Parents need to change a baby at standing height, with nappies and clothes within reach while one hand stays on the child. They also want to keep the furniture afterwards. The product is a changing table dresser: a chest of drawers with a raised-edged changing area, which becomes an ordinary chest when the child is about two, with no mark left on its top. Nappies, clothes and linen are kept apart.

It stands in a heated nursery, is wiped with a damp cloth daily, and is sometimes shoved across the floor. Nothing within a child's reach may be sharp.

A wood-furniture workshop makes 2,000 a year. It has no budget for moulding tools. Buyers assemble the product at home with a screwdriver and hex key.

| Subject | Target or limit |
|---|---|
| Changing surface above floor | 800 to 1,000 mm |
| Clear changing area | at least 550 wide x 480 deep |
| Edges at both ends and rear | at least 80 high, except the front 50 mm |
| Joints in the surface | gap 2 mm, step 0.5 mm at most |
| Width | 900 at most |
| Depth from room wall, changing parts on | 620 at most |
| Depth of chest alone, with handles | 480 at most |
| Clear height beneath | at least 70 |
| Mass | 45 kg at most |
| Storage | at least 85 litres; drawers at least 110 high inside |
| Each drawer | holds 6 kg, opens under 30 N |
| Middle of surface | 445 N down |
| Front edge of surface | 200 N, down or up |
| Top of any raised edge | 200 N outward |
| Free-standing, drawers shut | upright with 200 N on the front edge |
| Tied to the wall, full drawers open | upright with 270 N on the top drawer's front |
| Free-standing, child climbing | ASTM F2057 |

**Design reasoning**

## A surface deeper than the chest

The changing area needs 480 mm clear depth plus a rear wall, yet the chest alone may be only 480 deep with handles. I make the carcass 800 wide and 385 deep, and stand a removable tray, 646 x 550, on its top. The chest's top is the middle of the changing surface. A 12 mm board fills each overhang, level with it.

| Choice | Option | Result |
|---|---|---|
| Depth | Chest as deep as the surface | 480 + 15 wall + 15 drawer front + 20 pull = 530; too deep |
| | Tray overhangs only at the front | A 165 lip leaves 95 of the top drawer's 260 opening clear from above |
| | **85 in front, 80 behind** | 175 stays clear |
| Tray fixing | Screws down into the top | Leaves holes in its face |
| | **Tongues under the front edge, brackets behind** | Face stays whole |
| Drawers | Four | Pitch 188, less 60 rail, 20 lift-out room and 17 up to the drawer floor's face, leaves 91; too low |
| | **Three** | 130 inside |
| Drawer slides | Wood on wood | At friction 0.3, 11 kg needs 32 N; too stiff |
| | Full-extension runners, 350 travel | 3 x 11 kg x 9.81 x 0.09 m = 29 Nm more tipping than at 260 |
| | **Roller runners, 260 travel** | Rolling; stops short of full extension |

## Holding the tray without marking the top

Three steel tongues, 32 wide and 3 thick, are screwed under the front board. They reach 14 mm into notches in the top's underside and rest on a rail below. The 12 mm board plus the 3 mm tongue equals the 15 mm top, so the faces are level.

At the rear, two steel angles join the tray to the rear rail. With 200 N on the lip, the tray pivots at the front rail: 200 x 88 / 418 = 42 N, or 21 N a bracket. To remove the tray, the buyer undoes two M6 bolts, lifts the rear 2 degrees and draws it 17 mm forward. The brackets then unbolt from the chest.

The overhang boards stand 0.3 clear of the top's edges. With 0.8 a side, a tray pushed fully to the front or rear would open one joint to 2 x 0.8 + 1 = 2.6 at the eased edge, over the 2 allowed; with 0.3 it opens to 1.6. The other 0.4 is for errors in size, so the top's depth and the tray's opening between its boards are each held to 0.2, painted. Screwed on at home, the boards would not sit that closely. The workshop therefore clamps them round a 385.6 gauge, drills the walls through the boards' holes and screws the tray together. It travels in one piece, which takes more carton room. The tray still lifts off: as it tilts on the lip's lower edge, the rear board comes 385 x (1 - cos 1.8°) = 0.19 forward before it clears the top, and the tightest fit leaves 0.6 - 0.4 = 0.2.

A 200 N shove at the top of a 100 mm wall makes 20 Nm. Against half the wall's 15 mm thickness, that is 2,670 N, or 890 N on each of three front screws. I use 5 x 50 screws, with 38 mm in the wall.

## The rail under the front edge

The top drawer front passes 3 mm below the tongues, so the top's front edge must not sag far. Alone over its 770 mm span, a 15 mm MDF top sags 13 mm under 445 N (E = 3,000 MPa).

A pine rail, 28 x 45, carries the edge. With 242 N at its middle it drops 1.1 mm (E = 10,000 MPa). In MDF the same rail, unaided by the top, would drop 3.6 and use up the gap. Its 45 mm height leaves 21 mm above the drawer box, and lifting the drawer out needs 19.5.

## Drawers

Each box is 720.6 x 350 x 130 inside: 32.8 litres. The runners need 12.7 mm a side. A stiffener supports the middle of the 3 mm floor, leaving spans of about 330. Fronts are 774 wide in a 770 opening, so they stop on the carcass sides. Pulls have two screws each, so they cannot turn.

## Tipping

The feet's front contact edge is 16 mm behind the carcass front. Shut and empty, the chest holds about 375 N x 0.16 m = 60 Nm. Three empty drawers opened take 38 Nm, and their 6 kg loads another 18, which leaves about 4 Nm.

A 270 N child on the open top drawer adds 270 x 0.291 = 79 Nm. Two wall straps at 855 mm height hold the difference: 75 / 0.855 = 88 N, or 44 N each. They bolt into T-nuts in the rear rail. Rubber glides keep the feet from skidding.

The same child overloads the runners: their rated 25 kg, spread over the open drawer, puts only 245 x 100 / 64 / 2 = 190 N on each rear wheel, against about 600 N. Stronger runners with no more than 260 travel must replace them, proven with 270 N on the front of the full, open drawer; they may add cost and mass.

To hold the same child without straps, ballast at the rear edge would have to be 75 / (9.81 x 0.37) = 21 kg, taking the chest to 59 kg. That breaks the mass limit. An interlock alone also falls short: with only the top drawer out, the chest holds about 60 Nm. Within the mass limit, both together fall short too: with the drawers empty it holds only 60 - 38 / 3 = 47 Nm, and the 45 - 38.2 = 6.8 kg to spare adds at most 6.8 x 9.81 x 0.37 = 25, against 79. This design has neither; it must get both, and front feet further forward, at the cost of toe room. The sizes have to be worked out and tested with the tray off, and with the shut drawers empty as well as full.

## Legs meant to take a shove

Four splayed legs and four aprons form one frame, glued in the factory. A 300 N push at one foot, 116 mm below the middle of two dowels set 24 apart, loads each with 1,450 N. Over the glued surface, π x 8 x 25 mm, that is 2.3 MPa. It isn't shown that the glue and the pine around it bear this; a glued leg joint has to be tested. The frame takes more carton room than loose legs, but the buyer has no leg joints to glue.

## Materials and processes

Painted MDF takes rounded edges without edging strips, and most of the panels come off one router. No piece needs a moulding tool.

| Pieces | Material | Process and what it asks |
|---|---|---|
| Sides, top, bottom, drawer fronts | MDF 15, painted | Routed; sides and bottom also bored in their edges; blind holes stop short of seen faces |
| Front and rear rails | MDF 15 x 60, painted | Routed, ends bored |
| Top rail | Pine 28 x 45, painted | Sawn, ends bored |
| Back, drawer floors | MDF 3, painted | Back routed, floors sawn; plain rectangles |
| Drawer sides and backs | MDF 12, painted | Routed; grooves half the board deep |
| Stiffeners | MDF 12, painted | Sawn, ends bored |
| Tray walls; overhang boards | MDF 15; MDF 12, painted | Routed; rounded where a child can touch |
| Legs | Pine, lacquered | Turned, then flats cut and holes bored |
| Aprons; pulls | Pine, lacquered | Sawn; routed |
| Tongues | Steel DC01, 3 mm, zinc plated | Stamped; one flat outline |
| Brackets | Steel DC01, 2 mm, zinc plated | Cut from sheet and bent |

Bought: runners, 22 cam fittings, beech dowels, screws, T-nuts, inserts, washers, glides, wall plugs and adjustable wall straps.

## Order of assembly

1. Screw the bottom to the glued base.
2. Fit runners to the sides, join the sides with the rails (the rear one comes with its T-nuts pressed in), and screw them to the bottom.
3. Fit the top, then the back, which squares the carcass.
4. Hook in the tongues of the tray, which comes built, and bolt its rear.
5. Tie the chest to the wall, which also takes a drill for the plugs. The brief names only a screwdriver and hex key, so the client has yet to agree to this. With the top drawer out, a screwdriver reaches the wall screws through two 25 mm holes in the back.
6. Build the drawers and put them in.

## Verdicts

The model below still has the old runners and feet, and no interlock or ballast. It can't be released until the runners and the free-standing stability are put right.

| Target | Result |
|---|---|
| Surface height | Met: 900 |
| Clear area | Met: 612 x 535 |
| Raised edges | Met: 100; the front corners are rounded at 60 radius |
| Surface joints | Gap met as drawn: with the tray centred it is 0.3, opening to 1.3 at the eased edge. The brackets' oversize holes let the tray sit 0.3 off centre, and one joint then opens to 2 x 0.3 + 1 = 1.6, or 2.0 with the largest errors in size. Step zero as drawn. Both to be tested on real boards and under load |
| Width | Met: 800 |
| Depth from wall | Met: 560 |
| Chest alone | Met: 430 over pulls and rear bolts, brackets off |
| Beneath | Met: 80 |
| Mass | Met as drawn: 38.2 kg; to be weighed again with the new runners, interlock and ballast |
| Storage | Met: 98 litres, 130 high; a drawer each for nappies, clothes and linen |
| Drawer load and pull | To be tested, also with one hand on one pull; the runners are rated at 25 kg |
| 445 N on the middle | To be tested; 6.1 MPa in the top even without its rails |
| 200 N on the front edge | To be tested |
| 200 N on a raised edge | To be tested; 890 N a screw at the front |
| No mark on the top | No holes in its face; whether the tray's painted walls rub or stick to it is to be tested |
| Nothing sharp | Not shown: the edges of the drawer boards and front rails, the bottom's front edges, the top's lower front edge and the sides' inner front edges are drawn square and must be eased, and the steel edges of the runners, tongues and brackets checked |
| Heated room, damp wiping | To be tested on the painted edges and the two seams |
| Upright, drawers shut | Met: 20 Nm against 60 |
| Child on drawer, tied | Not met as drawn: 44 N a strap, but the child alone puts about 600 N on each rear runner wheel, against 190 N at its rating. Stronger runners must be fitted, then tested |
| ASTM F2057, free-standing | **Missed** |

The last line matters most. The chest must not be used without its straps, nor sold until it passes that test.

The lip is another weak spot. With a child on the surface and 200 N on the edge, I estimate that the middle tongue drops 2.6 mm of its 3 mm gap. Errors in size and creep must be added to that before release, and the top drawer's front cut lower if the gap closes. The lip also covers the first 85 mm of the open top drawer. Assembly takes 90 wood screws, which is a long job at home.

design.py (build123d, millimetres) builds the pieces and their assembly, and ends with product, the parts list, where each made piece names the folder of its shop programs. Its other words: bodies: what moves as one, the first standing still; joins: how the copies of a body hold; joints: a tree, each at 0 in the pose drawn; stops: copies that meet at the end of a range; order: each copy with the way it comes from, and how far; show: about six seconds of the product at work; carries: the load of its use; yearly: how many are made in a year; spec: the ratings, loads, sizes and flows of such a product. Part 1 of 2:

FILE: design.py
"""Three-drawer changing dresser: a flat-pack white MDF chest on a pine base, with a removable tray."""

from math import atan2, degrees, hypot, radians, sqrt, tan

from build123d import *


# Carcass: x = 0 is its middle, y = 0 its front edge
WIDTH, DEPTH, HEIGHT, BASE_H = 800, 385, 760, 140
PANEL, END_R, EASE = 15, 6, 1
SHEET = 3  # back and drawer bottoms
OPENING, SIDE_H = WIDTH - 2 * PANEL, HEIGHT - 2 * PANEL
SIDE_Z, TOP_Z = BASE_H + PANEL, BASE_H + HEIGHT
SIDE_X = (WIDTH - PANEL) / 2
DOWEL_YS, FIXING_YS = (40, DEPTH - 40), (72, DEPTH - 72)  # joints of sides to top and bottom
RAIL_H, RAIL_SETBACK, RAIL_JOINT = 60, 2, 16  # rail height, and cam and dowel from its middle
RAIL_LAP = 12  # a front rail reaches this far up behind the drawer front above it
TOP_RAIL_H, TOP_RAIL_T, TOP_RAIL_JOINT = 45, 28, 12  # pine bearer under the top's front edge, and its dowels from its middle
RAIL_DOWEL_XS = (-200, 200)  # pass the wall straps' pull from the rear rail into the top
BACK_W, BACK_H, BACK_Z = WIDTH - 4, HEIGHT - 16, BASE_H + 2
BACK_XS, BACK_ZS = (-240, -80, 80, 240), (240, 420, 600, 780)  # the back's screws

# Fittings
DOWEL_D, DOWEL_L, DOWEL_IN, GLUE_PLAY = 6, 30, 8, 0.1  # 6 x 30 beech dowels
CAM_D, CAM_H, CAM_FLOOR, CAM_EDGE, CAM_BORE = 15, 9.5, 3.5, 34, 8  # 15 mm cam fitting, 34 mm drilling
BOLT_THREAD, BOLT_PILOT, BOLT_IN, BOLT_HEAD, BOLT_NECK, BOLT_GRIP = 6, 5, 11, 6.5, 3.6, 2.5  # its bolt, for a 5 mm hole
SCREW_D, SCREW_L, PULL_SCREW_L, PILOT = 4, 40, 30, 2.8  # 4 mm wood screws
SCREW_PLAY = 0.5  # of a wood screw in its clearance hole
BACK_SCREW_D, BACK_SCREW_L, BACK_PILOT = 3, 15, 2  # 3 mm wood screws
BIG_SCREW_D, BIG_SCREW_L, BIG_PILOT = 5, 50, 3.5  # 5 mm wood screws
M6, REAR_BOLT_L, TRAY_BOLT_L = 6, 20, 12  # ISO 7380 screws
WASHER_BORE, WASHER_D, WASHER_T = 6.4, 12, 1.6  # ISO 7089 M6
INSERT_D, INSERT_HOLE, INSERT_L = 10, 8.5, 8  # M6 screw-in inserts in the tray
TEE_D, TEE_L, TEE_FLANGE_D, TEE_FLANGE_T = 7.5, 9, 19, 1.3  # M6 T-nuts, which bear on the rear rail's inner face
BOTTOM_SUNK = 1  # keeps the bottom's screw heads inside its rounded ends
SPARE = 1  # blind holes run on past what goes into them

# Drawers: z = 0 is the lower edge of the box, y = 0 the back of the front
FRONT_W, FRONT_H, FRONT_R, FRONT_GAP, FRONT_Z = 774, 228, 3, 23, BASE_H + 12
PULL_L, PULL_H, PULL_T, PULL_R, PULL_X = 90, 26, 20, 2, 208
PULL_SCREWS = 32  # between a pull's two screws
BOARD, BOX_D, BOX_H, BOX_TAIL, BOX_UP = 12, 350, 130, 6, 18  # board, inside sizes, height on the front
GROOVE_Z, GROOVE_W, GROOVE_D, GROOVE_PLAY = 14, 3.5, 6, 0.5  # groove for the drawer bottom
BOX_JOINT_ZS, BOX_DOWEL_Z = (48, 112), 80  # cams at the front and screws at the back; a dowel between the cams
STIFFENER_W, STIFFENER_DOWELS = 60, 32  # strip under the drawer bottom
RUNNER_L, RUNNER_GAP, TRAVEL = 350, 12.7, 260  # 350 mm bottom-mounted roller runner
RUNNER_T, RUNNER_Y, WHEEL_D, WHEEL_W, WHEEL_X, WHEEL_IN = 1.2, 2, 22, 6.5, 3, 13  # its steel and its wheels
TRACK_Z, FLANGE_Z, WHEEL_PLAY, STOP_H, MOUTH = 2, 21, 1.2, 6, 52  # its two tracks, its stop and its open mouth
RUNNER_HOLE_Z, CABINET_YS, DRAWER_YS = 13, (37, 165, 293), (69, 165, 293)  # its holes, on the 32 mm system
RUNNER_SCREW_D, RUNNER_SCREW_L, RUNNER_PILOT = 3.5, 12, 2.5
BOX_W = OPENING - 2 * (RUNNER_GAP + BOARD)
BOARD_H, BOARD_X = GROOVE_Z + SHEET + BOX_H, (BOX_W + BOARD) / 2
BOX_SIDE_L = BOX_D + BOARD + BOX_TAIL
BOX_BOTTOM_W, BOX_BOTTOM_D = (size + 2 * (GROOVE_D - GROOVE_PLAY) for size in (BOX_W, BOX_D))
GROOVE_L = BOX_W + 2 * GROOVE_D + GROOVE_W  # in the front, where it stops short of the ends
FRONT_ZS = [FRONT_Z + k * (FRONT_H + FRONT_GAP) for k in range(3)]
BOX_ZS = [z + BOX_UP for z in FRONT_ZS]
PULL_Z = FRONT_H / 2 - BOX_UP
REAR_RAIL_Z = TOP_Z - PANEL - RAIL_H / 2
RAILS = [(RAIL_SETBACK + PANEL / 2, z + RAIL_LAP - RAIL_H / 2) for z in FRONT_ZS[1:]] + [(DEPTH - PANEL / 2, REAR_RAIL_Z)]
TOP_RAIL_Y, TOP_RAIL_Z = RAIL_SETBACK + TOP_RAIL_T / 2, TOP_Z - PANEL - TOP_RAIL_H / 2
FRONT_WHEEL_Y, REAR_WHEEL_Y = RUNNER_Y + WHEEL_IN, RUNNER_Y + RUNNER_L - WHEEL_IN
RUNNER_HEAD = RUNNER_SCREW_D / 2  # height of a runner screw's head over the wood

# Base: one frame, dowelled and glued in the factory
LEG_TOP_D, LEG_FOOT_D, LEG_LEAN, LEG_INSET, FOOT_R = 42, 30, 6, 36, 2
GLIDE_D, GLIDE_T = 20, 2  # rubber, so that the feet don't skid when the wall straps pull
APRON_H, APRON_T, APRON_R, APRON_OUT, SEAT = 60, 20, 1.5, 2, 12  # the last two: an apron's middle and end, from the leg's centre
LEG_DOWEL_D, LEG_DOWEL_L = 8, 50  # half in the leg and half in the apron
SHORT_DOWEL_ZS, LONG_DOWEL_ZS = (-24, -49), (-12, -36)  # staggered, so that they miss each other in the leg
LONG_SCREW_XS, SHORT_SCREW_Y = (-230, 0, 230), DEPTH / 2  # through the bottom into the aprons
LEG_H, LEG_X = BASE_H - GLIDE_T, WIDTH / 2 - LEG_INSET
SPLAY = LEG_H * tan(radians(LEG_LEAN)) / sqrt(2)
LONG_APRON_L, SHORT_APRON_L = (size - 2 * (LEG_INSET + SEAT) for size in (WIDTH, DEPTH))
APRON_X, APRON_YS = LEG_X + APRON_OUT, (LEG_INSET - APRON_OUT, DEPTH - LEG_INSET + APRON_OUT)

# Tray: z = 0 is the top of the chest. The walls stand on the top, and a board under each overhang lies level with it
TRAY_W, TRAY_D, TRAY_H, OVERHANG, TRAY_R, LIP_T = 646, 550, 100, 85, 60, 12
WALL_INSET, WALL_R, CORNER_R, LIP_R = 2, 2, 3, 1.5
TRAY_PLAY = 0.3  # between each board and the top's edge; these two fine seams cross the changing surface
CORNER_SCREW_ZS, REAR_SCREW_XS, REAR_SCREW_YS, FRONT_SCREW_YS = (40, 75), (-200, 0, 200), (402, 430), (-65, -40, -15)
TONGUE_W, TONGUE_L, TONGUE_IN, TONGUE_XS = 32, 45, 14, (-220, 0, 220)  # steel tongues: they rest on the top rail and hook under the top
TONGUE_SCREWS, TONGUE_SCREW_Y = 18, -15
NOTCH_W, NOTCH_L, NOTCH_D, NOTCH_R = 38, 20, 4, 5.5  # their room in the top's underside
BRACKET_W, BRACKET_T, BRACKET_L, BRACKET_X = 20, 2, 46, 270  # angles that hold the rear down
BRACKET_EYE = 8  # oversize on the M6 bolts, to take up the boards' thicknesses
TONGUE_T, WALL_X = PANEL - LIP_T, (TRAY_W - PANEL) / 2 - WALL_INSET
TRAY_END = TRAY_D - OVERHANG
WALL_END, REAR_Y = TRAY_END - PANEL, DEPTH + SHEET
BRACKET_BOLT = TOP_Z - LIP_T - REAR_RAIL_Z  # both bolts, from the heel

# Wall straps: z = 0 is the bolt in the rear rail. Each is pulled taut at its buckle, with the tray on or off
STRAP_W, STRAP_T, STRAP_END, STRAP_BEND, STRAP_EYE, STRAP_X, STRAP_DROP = 25, 1.5, 15, 11, 6.5, 320, 60
BUCKLE_W, BUCKLE_L, BUCKLE_T = 32, 28, 9
CUP_D, CUP_T, PLUG_D, PLUG_L = 14, 3, 8, 40  # the wall screw's countersunk washer and plug
ACCESS_D = 25  # hole in the back: with the upper drawer out, a screwdriver reaches the wall screw through it
WALL_Y, ANCHOR_Z = TRAY_END + 10, REAR_RAIL_Z - STRAP_DROP  # the room's wall, and the screws in it

X, Y, Z = Vector(1, 0, 0), Vector(0, 1, 0), Vector(0, 0, 1)
HANDS = (-1, 1)  # left, right
MIN, MID, MAX = Align.MIN, Align.CENTER, Align.MAX

# Where fastenings pass from one piece into another
SIDE_FIXINGS = [(hand * SIDE_X, y) for hand in HANDS for y in FIXING_YS]
SIDE_DOWELS = [(hand * SIDE_X, y) for hand in HANDS for y in DOWEL_YS]
BASE_SCREWS = [(x, y) for y in APRON_YS for x in LONG_SCREW_XS] + [(hand * APRON_X, SHORT_SCREW_Y) for hand in HANDS]
FRONT_TRAY_SCREWS = [(hand * WALL_X, y) for hand in HANDS for y in FRONT_SCREW_YS]
REAR_TRAY_SCREWS = [(hand * WALL_X, y) for hand in HANDS for y in REAR_SCREW_YS] + [(x, WALL_END + PANEL / 2) for x in REAR_SCREW_XS]
TONGUE_HOLES = [(end * TONGUE_SCREWS / 2, TONGUE_SCREW_Y) for end in HANDS]
TRAY_INSERTS = [(hand * BRACKET_X, REAR_Y + BRACKET_BOLT, -LIP_T) for hand in HANDS]
TOP_RAIL_DOWELS = [(TOP_RAIL_Y, TOP_RAIL_Z + end * TOP_RAIL_JOINT) for end in HANDS]
RAIL_DOWELS = [(x, DEPTH - PANEL / 2) for x in RAIL_DOWEL_XS]
INSERT_XS = (-BRACKET_X, BRACKET_X, -STRAP_X, STRAP_X)
BACK_SCREWS = [(hand * SIDE_X, z) for hand in HANDS for z in BACK_ZS] + [(x, z) for x in BACK_XS for z in (BASE_H + PANEL / 2, REAR_RAIL_Z)]
PULL_SCREW_XS = [hand * PULL_X + end * PULL_SCREWS / 2 for hand in HANDS for end in HANDS]
STIFFENER_XS, STIFFENER_Z = (-STIFFENER_DOWELS / 2, STIFFENER_DOWELS / 2), GROOVE_Z - BOARD / 2
FRONT_DOWELS = [(x, 0, STIFFENER_Z) for x in STIFFENER_XS] + [(hand * BOARD_X, 0, BOX_DOWEL_Z) for hand in HANDS]
DOWEL_OUT = DOWEL_L - DOWEL_IN


def facing(way, points):
    """Places on a face, each with its z axis along way."""
    return [Location(Plane(point, z_dir=way)) for point in points]


def cam_joint(point, inward, face):
    """A cam joint at a panel's edge: x runs inward along the bolt, z out of the cam's pocket."""
    return Location(Plane(point, x_dir=inward, z_dir=face))


def bore(points, way, d, depth):
    with Locations(*facing(way, points)):
        Hole(d / 2, depth + SPARE)


def countersink(points, way, d=SCREW_D, sunk=0):
    with Locations(*facing(way, points)):
        CounterSinkHole((d + SCREW_PLAY) / 2, d + sunk, counter_sink_angle=90)


def bore_cams(joints, thickness):
    with Locations(*[joint * Rot(Y=90) for joint in joints]):
        Hole(CAM_BORE / 2, CAM_EDGE)
    with Locations(*[joint * Pos(CAM_EDGE, 0, thickness / 2) for joint in joints]):
        Hole(CAM_D / 2, thickness / 2 + CAM_FLOOR)


def top_joints(hand, x, z):
    return [cam_joint((x, y, z), -Z, -hand * X) for y in FIXING_YS]


def rail_joints(y, z, face):
    return [cam_joint((hand * OPENING / 2, y, z + RAIL_JOINT), -hand * X, face) for hand in HANDS]


def box_joints(hand, x):
    return [cam_joint((x, 0, z), Y, -hand * X) for z in BOX_JOINT_ZS]


# Carcass


def make_side(hand):
    """Origin: the lower front corner of the inner face."""
    with BuildPart() as side:
        Box(PANEL, DEPTH, SIDE_H, align=(MIN if hand > 0 else MAX, MIN, MIN))
        fillet(side.faces().sort_by(Axis((0, 0, 0), hand * X))[-1].edges(), EASE)
        middle = hand * PANEL / 2
        bore_cams(top_joints(hand, middle, SIDE_H), PANEL)
        bore([(middle, y, z) for y in DOWEL_YS for z in (0, SIDE_H)], Z, DOWEL_D, DOWEL_OUT)
        bore([(middle, y, 0) for y in FIXING_YS], Z, PILOT, SCREW_L - PANEL + BOTTOM_SUNK)
        bore([(0, y, z - SIDE_Z + RAIL_JOINT) for y, z in RAILS], X, BOLT_PILOT, BOLT_IN)
        bore([(0, y, z - SIDE_Z - RAIL_JOINT) for y, z in RAILS], X, DOWEL_D, DOWEL_IN)
        bore([(0, y, z - SIDE_Z) for y, z in TOP_RAIL_DOWELS], X, DOWEL_D, DOWEL_IN)
        bore([(0, y, z - SIDE_Z + RUNNER_HOLE_Z) for z in BOX_ZS for y in CABINET_YS], X, RUNNER_PILOT, RUNNER_SCREW_L - RUNNER_HEAD)
        bore([(middle, DEPTH, z - SIDE_Z) for z in BACK_ZS], Y, BACK_PILOT, BACK_SCREW_L - SHEET)
    return side.part


def make_left_side():
    return make_side(-1)


def make_right_side():
    return make_side(1)


def make_top():
    with BuildPart() as top:
        Box(WIDTH, DEPTH, PANEL, align=(MID, MIN, MIN))
        fillet(top.edges().filter_by(Axis.X).group_by(Axis.Z)[-1], EASE)
        with BuildSketch(Plane.XZ) as section:
            Rectangle(WIDTH, PANEL, align=(MID, MIN))
            fillet(section.vertices().group_by(Axis.Y)[-1], END_R)
        extrude(amount=-DEPTH, mode=Mode.INTERSECT)
        with BuildSketch():
            with Locations([(x, 0) for x in TONGUE_XS]):
                RectangleRounded(NOTCH_W, 2 * NOTCH_L, NOTCH_R)
        extrude(amount=NOTCH_D, mode=Mode.SUBTRACT)
        bore(SIDE_DOWELS + RAIL_DOWELS, Z, DOWEL_D, DOWEL_IN)
        bore(SIDE_FIXINGS, Z, BOLT_PILOT, BOLT_IN)
    return top.part


def make_bottom():
    with BuildPart() as bottom:
        Box(WIDTH, DEPTH, PANEL, align=(MID, MIN, MIN))
        fillet(bottom.edges().filter_by(Axis.Y).group_by(Axis.Z)[0], END_R)
        bore([(x, y, PANEL) for x, y in SIDE_DOWELS], Z, DOWEL_D, DOWEL_IN)
        countersink(SIDE_FIXINGS, -Z, sunk=BOTTOM_SUNK)
        countersink([(x, y, PANEL) for x, y in BASE_SCREWS], Z)
        bore([(x, DEPTH, PANEL / 2) for x in BACK_XS], Y, BACK_PILOT, BACK_SCREW_L - SHEET)
    return bottom.part


def make_front_rail():
    with BuildPart() as rail:
        Box(OPENING, PANEL, RAIL_H)
        bore_cams(rail_joints(0, 0, Y), PANEL)
        bore([(hand * OPENING / 2, 0, -RAIL_JOINT) for hand in HANDS], X, DOWEL_D, DOWEL_OUT)
    return rail.part


def make_top_rail():
    """Carries the top's front edge and the tray's tongues; it lies behind the upper drawer front"""
    with BuildPart() as rail:
        Box(OPENING, TOP_RAIL_T, TOP_RAIL_H)
        fillet(rail.edges().filter_by(Axis.X), EASE)
        bore([(hand * OPENING / 2, 0, z - TOP_RAIL_Z) for hand in HANDS for _, z in TOP_RAIL_DOWELS], X, DOWEL_D, DOWEL_OUT)
    return rail.part


def make_rear_rail():
    with BuildPart() as rail:
        Box(OPENING, PANEL, RAIL_H)
        bore_cams(rail_joints(0, 0, -Y), PANEL)
        bore([(hand * OPENING / 2, 0, -RAIL_JOINT) for hand in HANDS], X, DOWEL_D, DOWEL_OUT)
        bore([(x, 0, RAIL_H / 2) for x in RAIL_DOWEL_XS], Z, DOWEL_D, DOWEL_OUT)
        bore([(x, PANEL / 2, 0) for x in INSERT_XS], Y, TEE_D, PANEL)
        bore([(x, PANEL / 2, 0) for x in BACK_XS], Y, BACK_PILOT, PANEL)
    return rail.part


def make_back():
    with BuildPart() as back:
        Box(BACK_W, SHEET, BACK_H, align=(MID, MIN, MIN))
        bore([(x, SHEET, REAR_RAIL_Z - BACK_Z) for x in INSERT_XS], Y, TEE_D, SHEET)
        bore([(hand * STRAP_X, SHEET, ANCHOR_Z - BACK_Z) for hand in HANDS], Y, ACCESS_D, SHEET)
        countersink([(x, SHEET, z - BACK_Z) for x, z in BACK_SCREWS], Y, BACK_SCREW_D)
    return back.part


# Drawer


def make_drawer_front():
    with BuildPart() as front:
        with Locations((0, 0, -BOX_UP)):
            Box(FRONT_W, PANEL, FRONT_H, align=(MID, MAX, MIN))
        fillet(front.faces().sort_by(Axis.Y)[0].edges(), FRONT_R)
        with BuildSketch(Plane.XZ):
            with Locations((0, GROOVE_Z + GROOVE_W / 2)):
                SlotOverall(GROOVE_L, GROOVE_W)
        extrude(amount=GROOVE_D, mode=Mode.SUBTRACT)
        bore([(hand * BOARD_X, 0, z) for hand in HANDS for z in BOX_JOINT_ZS], Y, BOLT_PILOT, BOLT_IN)
        bore(FRONT_DOWELS, Y, DOWEL_D, DOWEL_IN)
        countersink([(x, 0, PULL_Z) for x in PULL_SCREW_XS], Y)
    return front.part


def make_drawer_side(hand):
    """Origin: the lower front corner of the inner face."""
    with BuildPart() as side:
        align = (MIN if hand > 0 else MAX, MIN, MIN)
        Box(BOARD, BOX_SIDE_L, BOARD_H, align=align)
        with Locations((0, 0, GROOVE_Z)):
            Box(GROOVE_D, BOX_SIDE_L, GROOVE_W, align=align, mode=Mode.SUBTRACT)
        bore_cams(box_joints(hand, hand * BOARD / 2), BOARD)
        bore([(hand * BOARD / 2, 0, BOX_DOWEL_Z)], Y, DOWEL_D, DOWEL_OUT)
        countersink([(hand * BOARD, BOX_D + BOARD / 2, z) for z in BOX_JOINT_ZS], hand * X)
        bore([(hand * BOARD / 2, y, 0) for y in DRAWER_YS], Z, RUNNER_PILOT, RUNNER_SCREW_L - RUNNER_HEAD)
    return side.part


def make_left_drawer_side():
    return make_drawer_side(-1)


def make_right_drawer_side():
    return make_drawer_side(1)


def make_drawer_back():
    with BuildPart() as back:
        Box(BOX_W, BOARD, BOARD_H, align=(MID, MIN, MIN))
        with Locations((0, 0, GROOVE_Z)):
            Box(BOX_W, GROOVE_D, GROOVE_W, align=(MID, MIN, MIN), mode=Mode.SUBTRACT)
        bore([(x, 0, STIFFENER_Z) for x in STIFFENER_XS], Y, DOWEL_D, DOWEL_IN)
        bore([(hand * BOX_W / 2, BOARD / 2, z) for hand in HANDS for z in BOX_JOINT_ZS], X, PILOT, SCREW_L - BOARD)
    return back.part


def make_drawer_bottom():
    with BuildPart() as bottom:
        Box(BOX_BOTTOM_W, BOX_BOTTOM_D, SHEET, align=(MID, MID, MIN))
    return bottom.part


def make_stiffener():
    with BuildPart() as stiffener:
        Box(STIFFENER_W, BOX_D, BOARD, align=(MID, MIN, MID))
        bore([(x, y, 0) for x in STIFFENER_XS for y in (0, BOX_D)], Y, DOWEL_D, DOWEL_OUT)
    return stiffener.part


def make_pull():
    with BuildPart() as pull:
        with BuildSketch(Plane.XZ):
            SlotOverall(PULL_L, PULL_H)
        extrude(amount=PULL_T)
        fillet(pull.faces().sort_by(Axis.Y)[0].edges(), PULL_R)
        bore([(end * PULL_SCREWS / 2, 0, 0) for end in HANDS], Y, PILOT, PULL_SCREW_L - PANEL)
    return pull.part


# Base


def leg_axis(hand):
    """Up the leg: the foot splays out along the diagonal."""
    return Vector(-hand * SPLAY, SPLAY, LEG_H).normalized()

def make_leg(hand):
    """A front leg, from the middle of its top; turned half round it is the rear leg across the diagonal."""
    length, taper = hypot(LEG_H, SPLAY, SPLAY), (LEG_TOP_D - LEG_FOOT_D) / 2
    with BuildPart() as leg:
        with Locations(Plane(-leg_axis(hand) * length / 2, z_dir=leg_axis(hand))):
            Cone(LEG_FOOT_D / 2 - taper / 2, LEG_TOP_D / 2 + taper / 2, 2 * length)
        Box(2 * LEG_TOP_D, 2 * LEG_TOP_D, LEG_H, align=(MID, MID, MAX), mode=Mode.INTERSECT)
        fillet(leg.faces().sort_by(Axis.Z)[0].edges(), FOOT_R)
        for way in (-hand * X, Y):  # flat seats for the aprons
            split(bisect_by=Plane(way * SEAT, z_dir=way), keep=Keep.BOTTOM)
        bore([(hand * APRON_OUT, SEAT, z) for z in SHORT_DOWEL_ZS], Y, LEG_DOWEL_D, LEG_DOWEL_L / 2)
        bore([(-hand * SEAT, -APRON_OUT, z) for z in LONG_DOWEL_ZS], X, LEG_DOWEL_D, LEG_DOWEL_L / 2)
    return leg.part


def make_left_leg():
    return make_leg(-1)


def make_right_leg():
    return make_leg(1)


def make_long_apron():
    with BuildPart() as apron:
        Box(LONG_APRON_L, APRON_T, APRON_H, align=(MID, MID, MAX))
        fillet(apron.edges().filter_by(Axis.X), APRON_R)
        bore([(end * LONG_APRON_L / 2, 0, z) for end in HANDS for z in LONG_DOWEL_ZS], X, LEG_DOWEL_D, LEG_DOWEL_L / 2)
        bore([(x, 0, 0) for x in LONG_SCREW_XS], Z, PILOT, SCREW_L - PANEL)
    return apron.part

def make_short_apron():
    with BuildPart() as apron:
        Box(APRON_T, SHORT_APRON_L, APRON_H, align=(MID, MID, MAX))
        fillet(apron.edges().filter_by(Axis.Y), APRON_R)
        bore([(0, end * SHORT_APRON_L / 2, z) for end in HANDS for z in SHORT_DOWEL_ZS], Y, LEG_DOWEL_D, LEG_DOWEL_L / 2)
        bore([(0, 0, 0)], Z, PILOT, SCREW_L - PANEL)
    return apron.part


# Tray


def make_tray_extension():
    """The front overhang."""
    with BuildPart() as board:
        with Locations((0, -TRAY_PLAY)):
            Box(TRAY_W, OVERHANG - TRAY_PLAY, LIP_T, align=(MID, MAX, MAX))
        fillet(board.edges().filter_by(Axis.Z).group_by(Axis.Y)[0], CORNER_R)
        fillet([edge for face in board.faces().filter_by(Axis.Z) for edge in face.edges().sort_by(Axis.Y)[:-1]], LIP_R)
        countersink([(x, y, -LIP_T) for x, y in FRONT_TRAY_SCREWS], -Z, BIG_SCREW_D)
        bore([(middle + x, y, -LIP_T) for middle in TONGUE_XS for x, y in TONGUE_HOLES], Z, RUNNER_PILOT, RUNNER_SCREW_L - TONGUE_T - SPARE / 2)
    return board.part


def make_tray_batten():
    """The rear overhang; its rounded lower edge leads it down behind the top."""
    with BuildPart() as board:
        with Locations((0, DEPTH + TRAY_PLAY)):
            Box(TRAY_W, TRAY_END - DEPTH - TRAY_PLAY, LIP_T, align=(MID, MIN, MAX))
        fillet(board.edges().filter_by(Axis.Z).group_by(Axis.Y)[-1], WALL_R)
        fillet(board.faces().sort_by(Axis.Z)[0].edges(), LIP_R)
        countersink([(x, y, -LIP_T) for x, y in REAR_TRAY_SCREWS], -Z)
        bore(TRAY_INSERTS, Z, INSERT_HOLE, INSERT_L)
    return board.part


def make_tray_side():
    with BuildPart() as wall:
        with BuildSketch(Plane.YZ) as outline:
            with Locations((WALL_END, 0)):
                Rectangle(TRAY_D - PANEL - WALL_INSET, TRAY_H, align=(MAX, MIN))
            fillet(outline.vertices().group_by(Axis.Y)[-1].sort_by(Axis.X)[0], TRAY_R)
        extrude(amount=PANEL / 2, both=True)
        fillet([e for e in wall.edges() if e.center().Z > 0 and e.center().Y < WALL_END and abs(e.center().X) > 1], WALL_R)
        bore([(0, y, 0) for y in FRONT_SCREW_YS], Z, BIG_PILOT, BIG_SCREW_L - LIP_T)
        bore([(0, y, 0) for y in REAR_SCREW_YS], Z, PILOT, SCREW_L - LIP_T)
        bore([(0, WALL_END, z) for z in CORNER_SCREW_ZS], Y, PILOT, SCREW_L - PANEL)
    return wall.part


def make_tray_back():
    with BuildPart() as wall:
        Box(TRAY_W, PANEL, TRAY_H, align=(MID, MIN, MIN))
        fillet(wall.edges().filter_by(Axis.Y).group_by(Axis.Z)[-1], CORNER_R)
        fillet([edge for face in wall.faces().filter_by(Axis.Y) for edge in face.edges().sort_by(Axis.Z)[1:]], WALL_R)
        countersink([(hand * WALL_X, PANEL, z) for hand in HANDS for z in CORNER_SCREW_ZS], Y)
        bore([(x, PANEL / 2, 0) for x in REAR_SCREW_XS], Z, PILOT, SCREW_L - LIP_T)
    return wall.part


def make_tray_tongue():
    """Origin: on its underside, below the top's front edge."""
    with BuildPart() as tongue:
        with Locations((0, TONGUE_IN)):
            Box(TONGUE_W, TONGUE_L, TONGUE_T, align=(MID, MAX, MIN))
        fillet(tongue.edges().filter_by(Axis.Z), CORNER_R)
        countersink(TONGUE_HOLES, -Z, RUNNER_SCREW_D)
    return tongue.part


def make_tray_bracket():
    """Origin: the heel, where the tray's batten meets the back."""
    with BuildPart() as bracket:
        with BuildSketch(Plane.YZ) as section:
            Rectangle(BRACKET_L, BRACKET_T, align=(MIN, MAX))
            Rectangle(BRACKET_T, BRACKET_L, align=(MIN, MAX))
            fillet(section.vertices().sort_by_distance((BRACKET_T, -BRACKET_T))[0], BRACKET_T)
            fillet(section.vertices().sort_by_distance((0, 0))[0], 2 * BRACKET_T)
        extrude(amount=BRACKET_W / 2, both=True)
        fillet(bracket.edges().filter_by(Axis.Z).group_by(Axis.Y)[-1] + bracket.edges().filter_by(Axis.Y).group_by(Axis.Z)[0], CORNER_R)
        bore([(0, BRACKET_BOLT, 0)], Z, BRACKET_EYE, BRACKET_T)
        bore([(0, 0, -BRACKET_BOLT)], Y, BRACKET_EYE, BRACKET_T)
    return bracket.part


# Bought parts


def make_cabinet_rail(hand):
    """The runner's channel with its front wheel; x = 0 is the side's inner face."""
    # As sold, the track ends in a ramp that holds the drawer shut, and one side has a lip that guides its wheels. Both are left out
    inner = WHEEL_D + WHEEL_PLAY
    reach, end = WHEEL_X + WHEEL_W + 0.5, RUNNER_Y + RUNNER_L
    with BuildPart() as rail:
        with BuildSketch(Plane.YZ):
            with Locations((RUNNER_Y, TRACK_Z - RUNNER_T)):
                Rectangle(RUNNER_L, inner + 2 * RUNNER_T, align=(MIN, MIN))
            with Locations((FRONT_WHEEL_Y, FLANGE_Z - WHEEL_D / 2)):
                Circle(WHEEL_IN)
        extrude(amount=RUNNER_T)
        for start, z in ((FRONT_WHEEL_Y + WHEEL_IN, TRACK_Z - RUNNER_T), (MOUTH, TRACK_Z + inner)):
            with Locations((0, start, z)):
                Box(reach, end - start, RUNNER_T, align=(MIN, MIN, MIN))
        with Locations(*facing(X, [(WHEEL_X, FRONT_WHEEL_Y, FLANGE_Z - WHEEL_D / 2)])):
            Cylinder(WHEEL_D / 2, WHEEL_W, align=(MID, MID, MIN))
            Cylinder(WHEEL_D / 4, WHEEL_X, align=(MID, MID, MAX))
        with Locations(*facing(X, [(RUNNER_HEAD, y, RUNNER_HOLE_Z) for y in CABINET_YS])):
            CounterSinkHole((RUNNER_SCREW_D + SCREW_PLAY) / 2, RUNNER_SCREW_D, RUNNER_HEAD, 90)
        if hand > 0:
            mirror(about=Plane.YZ, mode=Mode.REPLACE)
    return rail.part


def make_drawer_rail(hand):
    """The runner's Z section with its rear wheel and its stop; x = 0 is the side's inner face."""
    stop_y = FRONT_WHEEL_Y + TRAVEL + sqrt(STOP_H * (WHEEL_D - STOP_H))
    with BuildPart() as rail:
        with Locations((RUNNER_GAP - RUNNER_T, RUNNER_Y, -RUNNER_T)):
            Box(BOARD + RUNNER_T, RUNNER_L, RUNNER_T, align=(MIN, MIN, MIN))
            Box(RUNNER_T, RUNNER_L, FLANGE_Z + 2 * RUNNER_T, align=(MIN, MIN, MIN))
        with Locations((WHEEL_X, RUNNER_Y, FLANGE_Z)):
            Box(RUNNER_GAP - WHEEL_X, RUNNER_L - 2 * WHEEL_IN, RUNNER_T, align=(MIN, MIN, MIN))
        with Locations((WHEEL_X, stop_y, FLANGE_Z)):
            Box(WHEEL_W, WHEEL_W, STOP_H, align=(MIN, MIN, MAX))
        with Locations(*facing(X, [(WHEEL_X, REAR_WHEEL_Y, TRACK_Z + WHEEL_D / 2)])):
            Cylinder(WHEEL_D / 2, WHEEL_W, align=(MID, MID, MIN))
            Cylinder(WHEEL_D / 4, RUNNER_GAP - WHEEL_X, align=(MID, MID, MIN))
        with Locations(*facing(-Z, [(RUNNER_GAP + BOARD / 2, y, -RUNNER_HEAD) for y in DRAWER_YS])):
            CounterSinkHole((RUNNER_SCREW_D + SCREW_PLAY) / 2, RUNNER_SCREW_D, RUNNER_HEAD, 90)
        if hand > 0:
            mirror(about=Plane.YZ, mode=Mode.REPLACE)
    return rail.part


def make_cam():
    """Locked: half a turn has brought its eccentric track behind the bolt's head. Origin: on the bolt's axis."""
    throw, slot, shoulder = 0.8, BOLT_NECK + 0.2, Vector(BOLT_GRIP, BOLT_HEAD / 2)
    with BuildPart() as cam:
        with Locations((0, 0, -CAM_FLOOR)):
            Cylinder((CAM_D - 0.3) / 2, CAM_H, align=(MID, MID, MIN))
        with Locations(shoulder.normalized() * throw):
            Cylinder(shoulder.length + throw, 2 * CAM_FLOOR, mode=Mode.SUBTRACT)
        with Locations((0, -slot / 2, 0)):  # the neck's way round
            Box(CAM_D, CAM_D, slot, align=(MID, MIN, MID), mode=Mode.SUBTRACT)
        Box(CAM_D, slot, CAM_FLOOR, align=(MIN, MID, MAX), mode=Mode.SUBTRACT)  # its way in
        with Locations((0, 0, CAM_H - CAM_FLOOR)):  # cross recess
            Box(7, 1.2, 3, mode=Mode.SUBTRACT)
            Box(1.2, 7, 3, mode=Mode.SUBTRACT)
    return cam.part


def make_cam_bolt():
    """Along x, from the face that it is screwed into."""
    head = CAM_EDGE - BOLT_GRIP
    steps = ((BOLT_THREAD, -BOLT_IN, 0), (CAM_BORE - 0.5, 0, CAM_EDGE - 9), (BOLT_NECK, 0, head), (BOLT_HEAD, head, head + 3))
    with BuildPart() as bolt:
        for d, start, end in steps:
            with Locations(Plane.YZ.offset(start)):
                Cylinder(d / 2, end - start, align=(MID, MID, MIN))
    return bolt.part


def turned(*outline):
    """A small round part, from its half section as (radius, z)."""
    with BuildPart() as part:
        with BuildSketch(Plane.XZ):
            with BuildLine():
                Polyline(*outline, close=True)
            make_face()
        revolve(axis=Axis.Z)
    return part.part


def make_wood_screw(d, length):
    return turned((0, 0), (d, 0), (d / 2, -d / 2), (d / 2, 1.2 * d - length), (0.15, -length), (0, -length))


def make_button_screw(length):
    with BuildPart() as screw:
        add(turned((0, 3.3), (3, 3.3), (5.25, 1), (5.25, 0), (M6 / 2, 0), (M6 / 2, -length), (0, -length)))
        with BuildSketch(Plane.XY.offset(3.3)):
            RegularPolygon(2, 6, major_radius=False)
        extrude(amount=-2, mode=Mode.SUBTRACT)
    return screw.part


def make_ring(inner, outer, low, high):
    return turned((inner / 2, low), (outer / 2, low), (outer / 2, high), (inner / 2, high))


def make_rail_insert():
    """A T-nut. Its four prongs, which are driven into the rail, are left out"""
    r, flange = TEE_D / 2, TEE_FLANGE_D / 2
    return turned((M6 / 2, -TEE_L), (r, -TEE_L), (r, 0), (flange, 0), (flange, TEE_FLANGE_T), (M6 / 2, TEE_FLANGE_T))


def make_cup_washer():
    r = (BIG_SCREW_D + SCREW_PLAY) / 2
    return turned((r, 0), (CUP_D / 2, 0), (CUP_D / 2, CUP_T), (BIG_SCREW_D, CUP_T), (r, CUP_T - BIG_SCREW_D + r))


def make_dowel(d, length):
    r, h = (d - GLUE_PLAY) / 2, length / 2
    return turned((0, -h), (r - 0.5, -h), (r, 0.5 - h), (r, h - 0.5), (r - 0.5, h), (0, h))


STRAP_FROM, STRAP_TO = Vector(STRAP_T / 2, -STRAP_BEND), Vector(WALL_Y - REAR_Y - STRAP_T / 2, STRAP_BEND - STRAP_DROP)


def make_wall_strap():
    """Taut webbing from the chest's back to the wall. Its eyelets are drawn as plain holes, and its free tail is left out"""
    with BuildPart() as strap:
        with BuildSketch(Plane.YZ):
            with BuildLine():
                FilletPolyline((STRAP_FROM.X, STRAP_END), STRAP_FROM, STRAP_TO, (STRAP_TO.X, -STRAP_DROP - STRAP_END), radius=3 * STRAP_T)
            trace(line_width=STRAP_T)
        extrude(amount=STRAP_W / 2, both=True)
        bore([(0, STRAP_FROM.X, 0), (0, STRAP_TO.X, -STRAP_DROP)], Y, STRAP_EYE, STRAP_T)
    return strap.part


def make_strap_buckle():
    """Half way along the strap. Its locking cam is left out"""
    middle, run = (STRAP_FROM + STRAP_TO) / 2, STRAP_TO - STRAP_FROM
    with BuildPart() as buckle:
        with Locations(Pos(0, middle.X, middle.Y) * Rot(X=degrees(atan2(run.Y, run.X)))):
            Box(BUCKLE_W, BUCKLE_L, BUCKLE_T)
            fillet(buckle.edges(), EASE)
            Box(STRAP_W, BUCKLE_L, STRAP_T, mode=Mode.SUBTRACT)
    return buckle.part


def at(places, piece, frames=(Location(),)):
    """Copies of a piece at these places, in each frame."""
    return [frame * place * piece for frame in frames for place in places]


def dowels(way, points):
    """Dowels that stand out along way from the face of a panel."""
    return [place * Pos(Z=DOWEL_L / 2 - DOWEL_IN) for place in facing(way, points)]


def cams(joints):
    return [joint * Pos(X=CAM_EDGE) for joint in joints]


DRAWERS = [Pos(Z=z) for z in BOX_ZS]
TRAY = [Pos(Z=TOP_Z)]
TONGUES = [Pos(x, 0, TOP_Z - PANEL) for x in TONGUE_XS]
STRAPS = [Pos(hand * STRAP_X, REAR_Y, REAR_RAIL_Z) for hand in HANDS]
BASE = [Pos(0, DEPTH / 2, BASE_H) * Rot(Z=turn) * Pos(Y=LEG_INSET - DEPTH / 2) for turn in (0, 180)]  # front, rear
TOP_JOINTS = [joint for hand in HANDS for joint in top_joints(hand, hand * SIDE_X, TOP_Z - PANEL)]
RAIL_JOINTS = [joint for (y, z), face in zip(RAILS, (Y, Y, -Y)) for joint in rail_joints(y, z, face)]
BOX_JOINTS = [drawer * joint for drawer in DRAWERS for hand in HANDS for joint in box_joints(hand, hand * BOARD_X)]


def both(places):
    """The places that a function gives for the left hand, then for the right."""
    return [place for hand in HANDS for place in places(hand)]


if __name__ == "__main__":
    screw, runner_screw = make_wood_screw(SCREW_D, SCREW_L), make_wood_screw(RUNNER_SCREW_D, RUNNER_SCREW_L)
    dowel, leg_dowel, cam, cam_bolt = make_dowel(DOWEL_D, DOWEL_L), make_dowel(LEG_DOWEL_D, LEG_DOWEL_L), make_cam(), make_cam_bolt()
    washer, big_screw = make_ring(WASHER_BORE, WASHER_D, 0, WASHER_T), make_wood_screw(BIG_SCREW_D, BIG_SCREW_L)
    rear_eyes = facing(Y, [(x, REAR_Y + t, REAR_RAIL_Z) for x, t in zip(INSERT_XS, (BRACKET_T, BRACKET_T, STRAP_T, STRAP_T))])
    tray_eyes, wall_eyes = facing(-Z, TRAY_INSERTS), facing(-Y, [(hand * STRAP_X, WALL_Y, ANCHOR_Z) for hand in HANDS])

    assembly = Compound(children=[
        Pos(-OPENING / 2, 0, SIDE_Z) * make_left_side(),  # Left side-1
        Pos(OPENING / 2, 0, SIDE_Z) * make_right_side(),  # Right side-1
        Pos(Z=TOP_Z - PANEL) * make_top(),  # Top-1
        Pos(Z=BASE_H) * make_bottom(),  # Bottom-1
        *at([Pos(0, y, z) for y, z in RAILS[:2]], make_front_rail()),  # Front rail
        Pos(0, TOP_RAIL_Y, TOP_RAIL_Z) * make_top_rail(),  # Top rail-1
        Pos(0, *RAILS[2]) * make_rear_rail(),  # Rear rail-1
        Pos(0, DEPTH, BACK_Z) * make_back(),  # Back-1
        *at(TOP_JOINTS + RAIL_JOINTS + BOX_JOINTS, cam_bolt),  # Cam bolt
        *at(cams(TOP_JOINTS + RAIL_JOINTS + BOX_JOINTS), cam),  # Cam
        *at(dowels(Z, [(x, y, SIDE_Z) for x, y in SIDE_DOWELS]), dowel),  # Carcass dowel
        *at(dowels(-Z, [(x, y, TOP_Z - PANEL) for x, y in SIDE_DOWELS]), dowel),  # Carcass dowel
        *at(both(lambda hand: dowels(-hand * X, [(hand * OPENING / 2, y, z - RAIL_JOINT) for y, z in RAILS])), dowel),  # Carcass dowel
        *at(dowels(-Z, [(x, y, TOP_Z - PANEL) for x, y in RAIL_DOWELS]), dowel),  # Carcass dowel
        *at(both(lambda hand: dowels(-hand * X, [(hand * OPENING / 2, y, z) for y, z in TOP_RAIL_DOWELS])), dowel),  # Carcass dowel
        *at(facing(-Z, [(x, y, BASE_H + BOTTOM_SUNK) for x, y in SIDE_FIXINGS]), screw),  # Bottom screw
        *at(facing(Y, [(x, REAR_Y, z) for x, z in BACK_SCREWS]), make_wood_screw(BACK_SCREW_D, BACK_SCREW_L)),  # Back screw
        *at([Pos(X=-OPENING / 2)], make_cabinet_rail(-1), DRAWERS),  # Left cabinet rail
        *at([Pos(X=OPENING / 2)], make_cabinet_rail(1), DRAWERS),  # Right cabinet rail
        *at(both(lambda hand: facing(-hand * X, [(hand * (OPENING / 2 - RUNNER_HEAD), y, z + RUNNER_HOLE_Z) for z in BOX_ZS for y in CABINET_YS])), runner_screw),  # Cabinet rail screw
        *at([Pos(X=-LEG_X)], make_left_leg(), BASE),  # Left leg
        *at([Pos(X=LEG_X)], make_right_leg(), BASE),  # Right leg
        *at([Pos(Y=-APRON_OUT)], make_long_apron(), BASE),  # Long apron
        *at([Pos(hand * APRON_X, DEPTH / 2, BASE_H) for hand in HANDS], make_short_apron()),  # Short apron
        *at(facing(Y, [(hand * APRON_X, SEAT, z) for hand in HANDS for z in SHORT_DOWEL_ZS]), leg_dowel, BASE),  # Leg dowel
        *at(facing(X, [(hand * LONG_APRON_L / 2, -APRON_OUT, z) for hand in HANDS for z in LONG_DOWEL_ZS]), leg_dowel, BASE),  # Leg dowel
        *at([Pos(hand * (LEG_X + SPLAY), -SPLAY, -LEG_H) for hand in HANDS], make_ring(0, GLIDE_D, -GLIDE_T, 0), BASE),  # Glide
        *at(facing(Z, [(x, y, SIDE_Z) for x, y in BASE_SCREWS]), screw),  # Base screw
        *at(DRAWERS, make_drawer_front()),  # Drawer front

        *at([Pos(X=-BOX_W / 2)], make_left_drawer_side(), DRAWERS),  # Left drawer side
        *at([Pos(X=BOX_W / 2)], make_right_drawer_side(), DRAWERS),  # Right drawer side
        *at([Pos(Y=BOX_D)], make_drawer_back(), DRAWERS),  # Drawer back
        *at([Pos(0, BOX_D / 2, GROOVE_Z)], make_drawer_bottom(), DRAWERS),  # Drawer bottom
        *at([Pos(Z=STIFFENER_Z)], make_stiffener(), DRAWERS),  # Stiffener
        *at(dowels(Y, FRONT_DOWELS) + dowels(-Y, [(x, BOX_D, STIFFENER_Z) for x in STIFFENER_XS]), dowel, DRAWERS),  # Drawer dowel
        *at(both(lambda hand: facing(hand * X, [(hand * (BOX_W / 2 + BOARD), BOX_D + BOARD / 2, z) for z in BOX_JOINT_ZS])), screw, DRAWERS),  # Drawer screw

        *at([Pos(hand * PULL_X, -PANEL, PULL_Z) for hand in HANDS], make_pull(), DRAWERS),  # Pull
        *at(facing(Y, [(x, 0, PULL_Z) for x in PULL_SCREW_XS]), make_wood_screw(SCREW_D, PULL_SCREW_L), DRAWERS),  # Pull screw
        *at([Pos(X=-OPENING / 2)], make_drawer_rail(-1), DRAWERS),  # Left drawer rail
        *at([Pos(X=OPENING / 2)], make_drawer_rail(1), DRAWERS),  # Right drawer rail
        *at(facing(-Z, [(hand * BOARD_X, y, -RUNNER_HEAD) for hand in HANDS for y in DRAWER_YS]), runner_screw, DRAWERS),  # Drawer rail screw
        *at(TRAY, make_tray_extension()),  # Tray extension
        *at(TRAY, make_tray_batten()),  # Tray batten
        *at([Pos(X=hand * WALL_X) for hand in HANDS], make_tray_side(), TRAY),  # Tray side
        *at([Pos(Y=WALL_END)], make_tray_back(), TRAY),  # Tray back
        *at(facing(Y, [(hand * WALL_X, TRAY_END, z) for hand in HANDS for z in CORNER_SCREW_ZS]), screw, TRAY),  # Tray screw
        *at(facing(-Z, [(x, y, -LIP_T) for x, y in REAR_TRAY_SCREWS]), screw, TRAY),  # Tray screw
        *at(facing(-Z, [(x, y, -LIP_T) for x, y in FRONT_TRAY_SCREWS]), big_screw, TRAY),  # Barrier screw
        *at(TONGUES, make_tray_tongue()),  # Tray tongue
        *at(facing(-Z, TONGUE_HOLES), runner_screw, TONGUES),  # Tongue screw
        *at([Pos(hand * BRACKET_X, REAR_Y, -LIP_T) for hand in HANDS], make_tray_bracket(), TRAY),  # Tray bracket
        *at(tray_eyes, make_ring(M6, INSERT_D, -INSERT_L, 0), TRAY),  # Tray insert
        *at([eye * Pos(Z=BRACKET_T) for eye in tray_eyes], washer, TRAY),  # Tray washer
        *at([eye * Pos(Z=BRACKET_T + WASHER_T) for eye in tray_eyes], make_button_screw(TRAY_BOLT_L), TRAY),  # Tray bolt
        *at(facing(-Y, [(x, DEPTH - PANEL, REAR_RAIL_Z) for x in INSERT_XS]), make_rail_insert()),  # Rail insert
        *at(rear_eyes, washer),  # Rear washer
        *at([eye * Pos(Z=WASHER_T) for eye in rear_eyes], make_button_screw(REAR_BOLT_L)),  # Rear bolt
        *at(STRAPS, make_wall_strap()),  # Wall strap
        *at(STRAPS, make_strap_buckle()),  # Strap buckle
        *at(wall_eyes, make_ring(BIG_PILOT, PLUG_D, -PLUG_L, 0)),  # Wall plug
        *at([eye * Pos(Z=STRAP_T) for eye in wall_eyes], make_cup_washer()),  # Wall washer
        *at([eye * Pos(Z=STRAP_T + CUP_T) for eye in wall_eyes], big_screw),  # Wall screw
    ])


def copies(name, first, last=None):
    return [f"{name}-{k}" for k in range(first, (last or first) + 1)]


def put(names, way, travel=60):
    return {"put": names, "from": list(way), "travel": travel}


def lock(first, last, *way_out):
    """Each cam drops over its bolt's head, and locks with half a turn."""
    places = [Plane(place) for place in cams(TOP_JOINTS + RAIL_JOINTS + BOX_JOINTS)]
    return [{"put": copies("Cam", k), "path": [list(20 * place.z_dir), *way_out], "turn": {"at": list(place.origin), "axis": list(place.z_dir), "angle": 180}}
            for k, place in enumerate(places[first - 1:last], first)]


def leg_dowels(k):
    """Leg k's dowels into its short apron, and into its long one."""
    return copies("Leg dowel", 2 * k + 1, 2 * k + 2), copies("Leg dowel", 2 * k + 9, 2 * k + 10)


def end_frame(apron, front, rear, inward):
    (front_short, front_long), (rear_short, rear_long) = leg_dowels(front), leg_dowels(rear)
    return [put([apron], Z), put(front_short, -Y), put(rear_short, Y), put([LEGS[front]], -Y), put([LEGS[rear]], Y),
            put(front_long + rear_long, inward), put(copies("Glide", front + 1) + copies("Glide", rear + 1), -Z)]


def side_steps(k, name, inward):
    return [put([f"{name} side-1"], Z), put(copies(f"{name} cabinet rail", 1, 3), inward), put(copies("Cabinet rail screw", 9 * k + 1, 9 * k + 9), inward),
            put([f"Cam bolt-{n}" for n in (5 + k, 7 + k, 9 + k)], inward), put(copies("Carcass dowel", 9 + 3 * k, 11 + 3 * k) + copies("Carcass dowel", 17 + 2 * k, 18 + 2 * k), inward)]


def drawer_steps(k):
    def own(name, each=1, first=1, last=None, before=0):
        return copies(name, before + each * k + first, before + each * k + (last or each))

    return [put(own("Drawer front"), Z), put(own("Pull", 2), -Y), put(own("Pull screw", 4), Y), put(own("Cam bolt", 4, before=10), Y), put(own("Drawer dowel", 6, 1, 4), Y),
            put(own("Left drawer side") + own("Right drawer side"), Y), *lock(11 + 4 * k, 14 + 4 * k),
            put(own("Stiffener"), Y), put(own("Drawer dowel", 6, 5), Y), put(own("Drawer bottom"), Y, 400),
            put(own("Drawer back"), Y), put(own("Drawer screw", 4, 1, 2), -X), put(own("Drawer screw", 4, 3), X),
            put(own("Left drawer rail") + own("Right drawer rail"), -Z), put(own("Drawer rail screw", 6), -Z)]


def thread(male, d, pitch, start, end):
    return {"male": male, "d": d, "pitch": pitch, "from": [0, 0, start], "to": [0, 0, end]}


def beech_dowel(d, length):
    return {"bought": f"fluted beech dowel {d} x {length}", "material": "beech", "finish": "beech"}


def made(names, material, finish):
    return {name: {"folder": name.lower().replace(" ", "_"), "material": material, "finish": finish} for name in names}


WHITE = ("Left side", "Right side", "Top", "Bottom", "Front rail", "Rear rail", "Back", "Drawer front", "Left drawer side", "Right drawer side",
         "Drawer back", "Drawer bottom", "Stiffener", "Tray extension", "Tray batten", "Tray side", "Tray back")
PINE = ("Left leg", "Right leg", "Long apron", "Short apron", "Pull")
LEGS = ("Left leg-1", "Right leg-1", "Left leg-2", "Right leg-2")
LEG_APRONS = [(f"Short apron-{short}", f"Long apron-{long}") for short, long in ((1, 1), (2, 1), (2, 2), (1, 2))]
STRAP = f"adjustable anti-tip strap {STRAP_W} wide, 60 to 250 long, with cam buckle and two eyelets"
# A drawer comes out to its stop, and its front is tilted up 7 degrees to clear it. The tilt is given as straight lifts
WAY_OUT = [[0, -TRAVEL, 0], [0, 0, STOP_H + 0.5], [0, TRAVEL + MOUTH - WHEEL_IN - REAR_WHEEL_Y, 0], [0, 0, FLANGE_Z - TRACK_Z - STOP_H], [0, -RUNNER_L / 2, 0]]
# The tray comes off by raising its rear until the batten clears the top, and drawing the tongues out. It tilts on the lip's lower edge, so that the lip doesn't swing into the top
TRAY_TILT, TRAY_DRAW = 2, TONGUE_IN + 3
TRAY_OFF = {"turn": {"at": [0, 0, TOP_Z - LIP_T], "axis": [1, 0, 0], "angle": TRAY_TILT}, "path": [[0, -TRAY_DRAW, -TRAY_DRAW * tan(radians(TRAY_TILT))], [0, 0, 60]]}
DRAWER_NAMES = ("lower drawer", "middle drawer", "upper drawer")

product = {
    "name": "Three-drawer changing dresser",
    "yearly": 2000,
    "pieces": {
        **made(WHITE, "MDF", "white paint"),
        **made(PINE, "pine", "pine"),
        **made(["Top rail"], "pine", "white paint"),
        **made(["Tray bracket", "Tray tongue"], "steel DC01", "zinc steel"),
        **{f"{hand} {part} rail": {"bought": f"roller drawer runner {RUNNER_L} mm, 25 kg, {hand.lower()}", "material": "steel DC01", "finish": "white paint"}
           for hand in ("Left", "Right") for part in ("cabinet", "drawer")},
        "Cam": {"bought": f"furniture cam lock {CAM_D} x {CAM_H}", "material": "zinc", "finish": "zinc steel"},
        "Cam bolt": {"bought": f"cam lock bolt, {CAM_EDGE} mm drilling", "material": "cold-heading steel C10C", "finish": "zinc steel",
                     "threads": [{"male": True, "d": BOLT_THREAD, "pitch": -2, "from": [0, 0, 0], "to": [-BOLT_IN, 0, 0]}]},
        **dict.fromkeys(("Carcass dowel", "Drawer dowel"), beech_dowel(DOWEL_D, DOWEL_L)),
        "Leg dowel": beech_dowel(LEG_DOWEL_D, LEG_DOWEL_L),
        "Tray insert": {"bought": f"screw-in wood insert M6 x {INSERT_L}", "material": "zinc", "finish": "zinc steel",
                        "threads": [thread(True, INSERT_D, -2.5, 0, -INSERT_L), thread(False, M6, 1, 0, -INSERT_L)]},
        "Rail insert": {"bought": f"pronged T-nut M6 x {TEE_L}", "material": "steel DC01", "finish": "zinc steel", "threads": [thread(False, M6, 1, TEE_FLANGE_T, -TEE_L)]},
        **dict.fromkeys(("Bottom screw", "Base screw", "Drawer screw", "Tray screw"), {"bought": f"WOOD {SCREW_D}x{SCREW_L}"}),
        **dict.fromkeys(("Cabinet rail screw", "Drawer rail screw", "Tongue screw"), {"bought": f"WOOD {RUNNER_SCREW_D}x{RUNNER_SCREW_L}"}),
        **dict.fromkeys(("Barrier screw", "Wall screw"), {"bought": f"WOOD {BIG_SCREW_D}x{BIG_SCREW_L}"}),
        **dict.fromkeys(("Tray washer", "Rear washer"), {"bought": "ISO7089 M6"}),
        "Pull screw": {"bought": f"WOOD {SCREW_D}x{PULL_SCREW_L}"},
        "Tray bolt": {"bought": f"ISO7380 M6x{TRAY_BOLT_L}"},
        "Rear bolt": {"bought": f"ISO7380 M6x{REAR_BOLT_L}"},
        "Back screw": {"bought": f"WOOD {BACK_SCREW_D}x{BACK_SCREW_L}"},
        "Glide": {"bought": f"FOOT {GLIDE_D}x{GLIDE_T}", "finish": "beige rubber"},
        "Wall strap": {"bought": STRAP, "material": "fabric", "finish": "white fabric"},
        "Strap buckle": {"bought": STRAP, "material": "zinc", "finish": "zinc steel"},
        "Wall washer": {"bought": f"countersunk washer {BIG_SCREW_D} x {CUP_D}", "material": "free-cutting steel 11SMnPb30", "finish": "zinc steel"},
        "Wall plug": {"bought": f"nylon wall plug {PLUG_D} x {PLUG_L}", "material": "PA6", "finish": "grey plastic"},
    },
    "bodies": {"chest": [], **{name: [copy for step in drawer_steps(k) for copy in step["put"]] for k, name in enumerate(DRAWER_NAMES)}},
    "joins": [
        *[[dowel, piece, "glue"] for k, leg in enumerate(LEGS) for pair, apron in zip(leg_dowels(k), LEG_APRONS[k]) for dowel in pair for piece in (leg, apron)],
        *[[f"Glide-{k}", leg, "glue"] for k, leg in enumerate(LEGS, 1)],
        *[[nut, "Rear rail-1", "press"] for nut in copies("Rail insert", 1, 4)],
    ],
    "joints": [{"name": name, "type": "slide", "on": "chest", "moves": name, "at": [0, 0, z], "axis": [0, -1, 0], "range": [0, TRAVEL]} for name, z in zip(DRAWER_NAMES, BOX_ZS)],
    # Shut, a front meets both sides; open, the lugs of both runners meet their front wheels. One side is named
    "stops": [stop for k, name in enumerate(DRAWER_NAMES, 1) for stop in (
        {"joint": name, "at": 0, "between": [f"Drawer front-{k}", "Left side-1"]},
        {"joint": name, "at": TRAVEL, "between": [f"Left drawer rail-{k}", f"Left cabinet rail-{k}"]})],
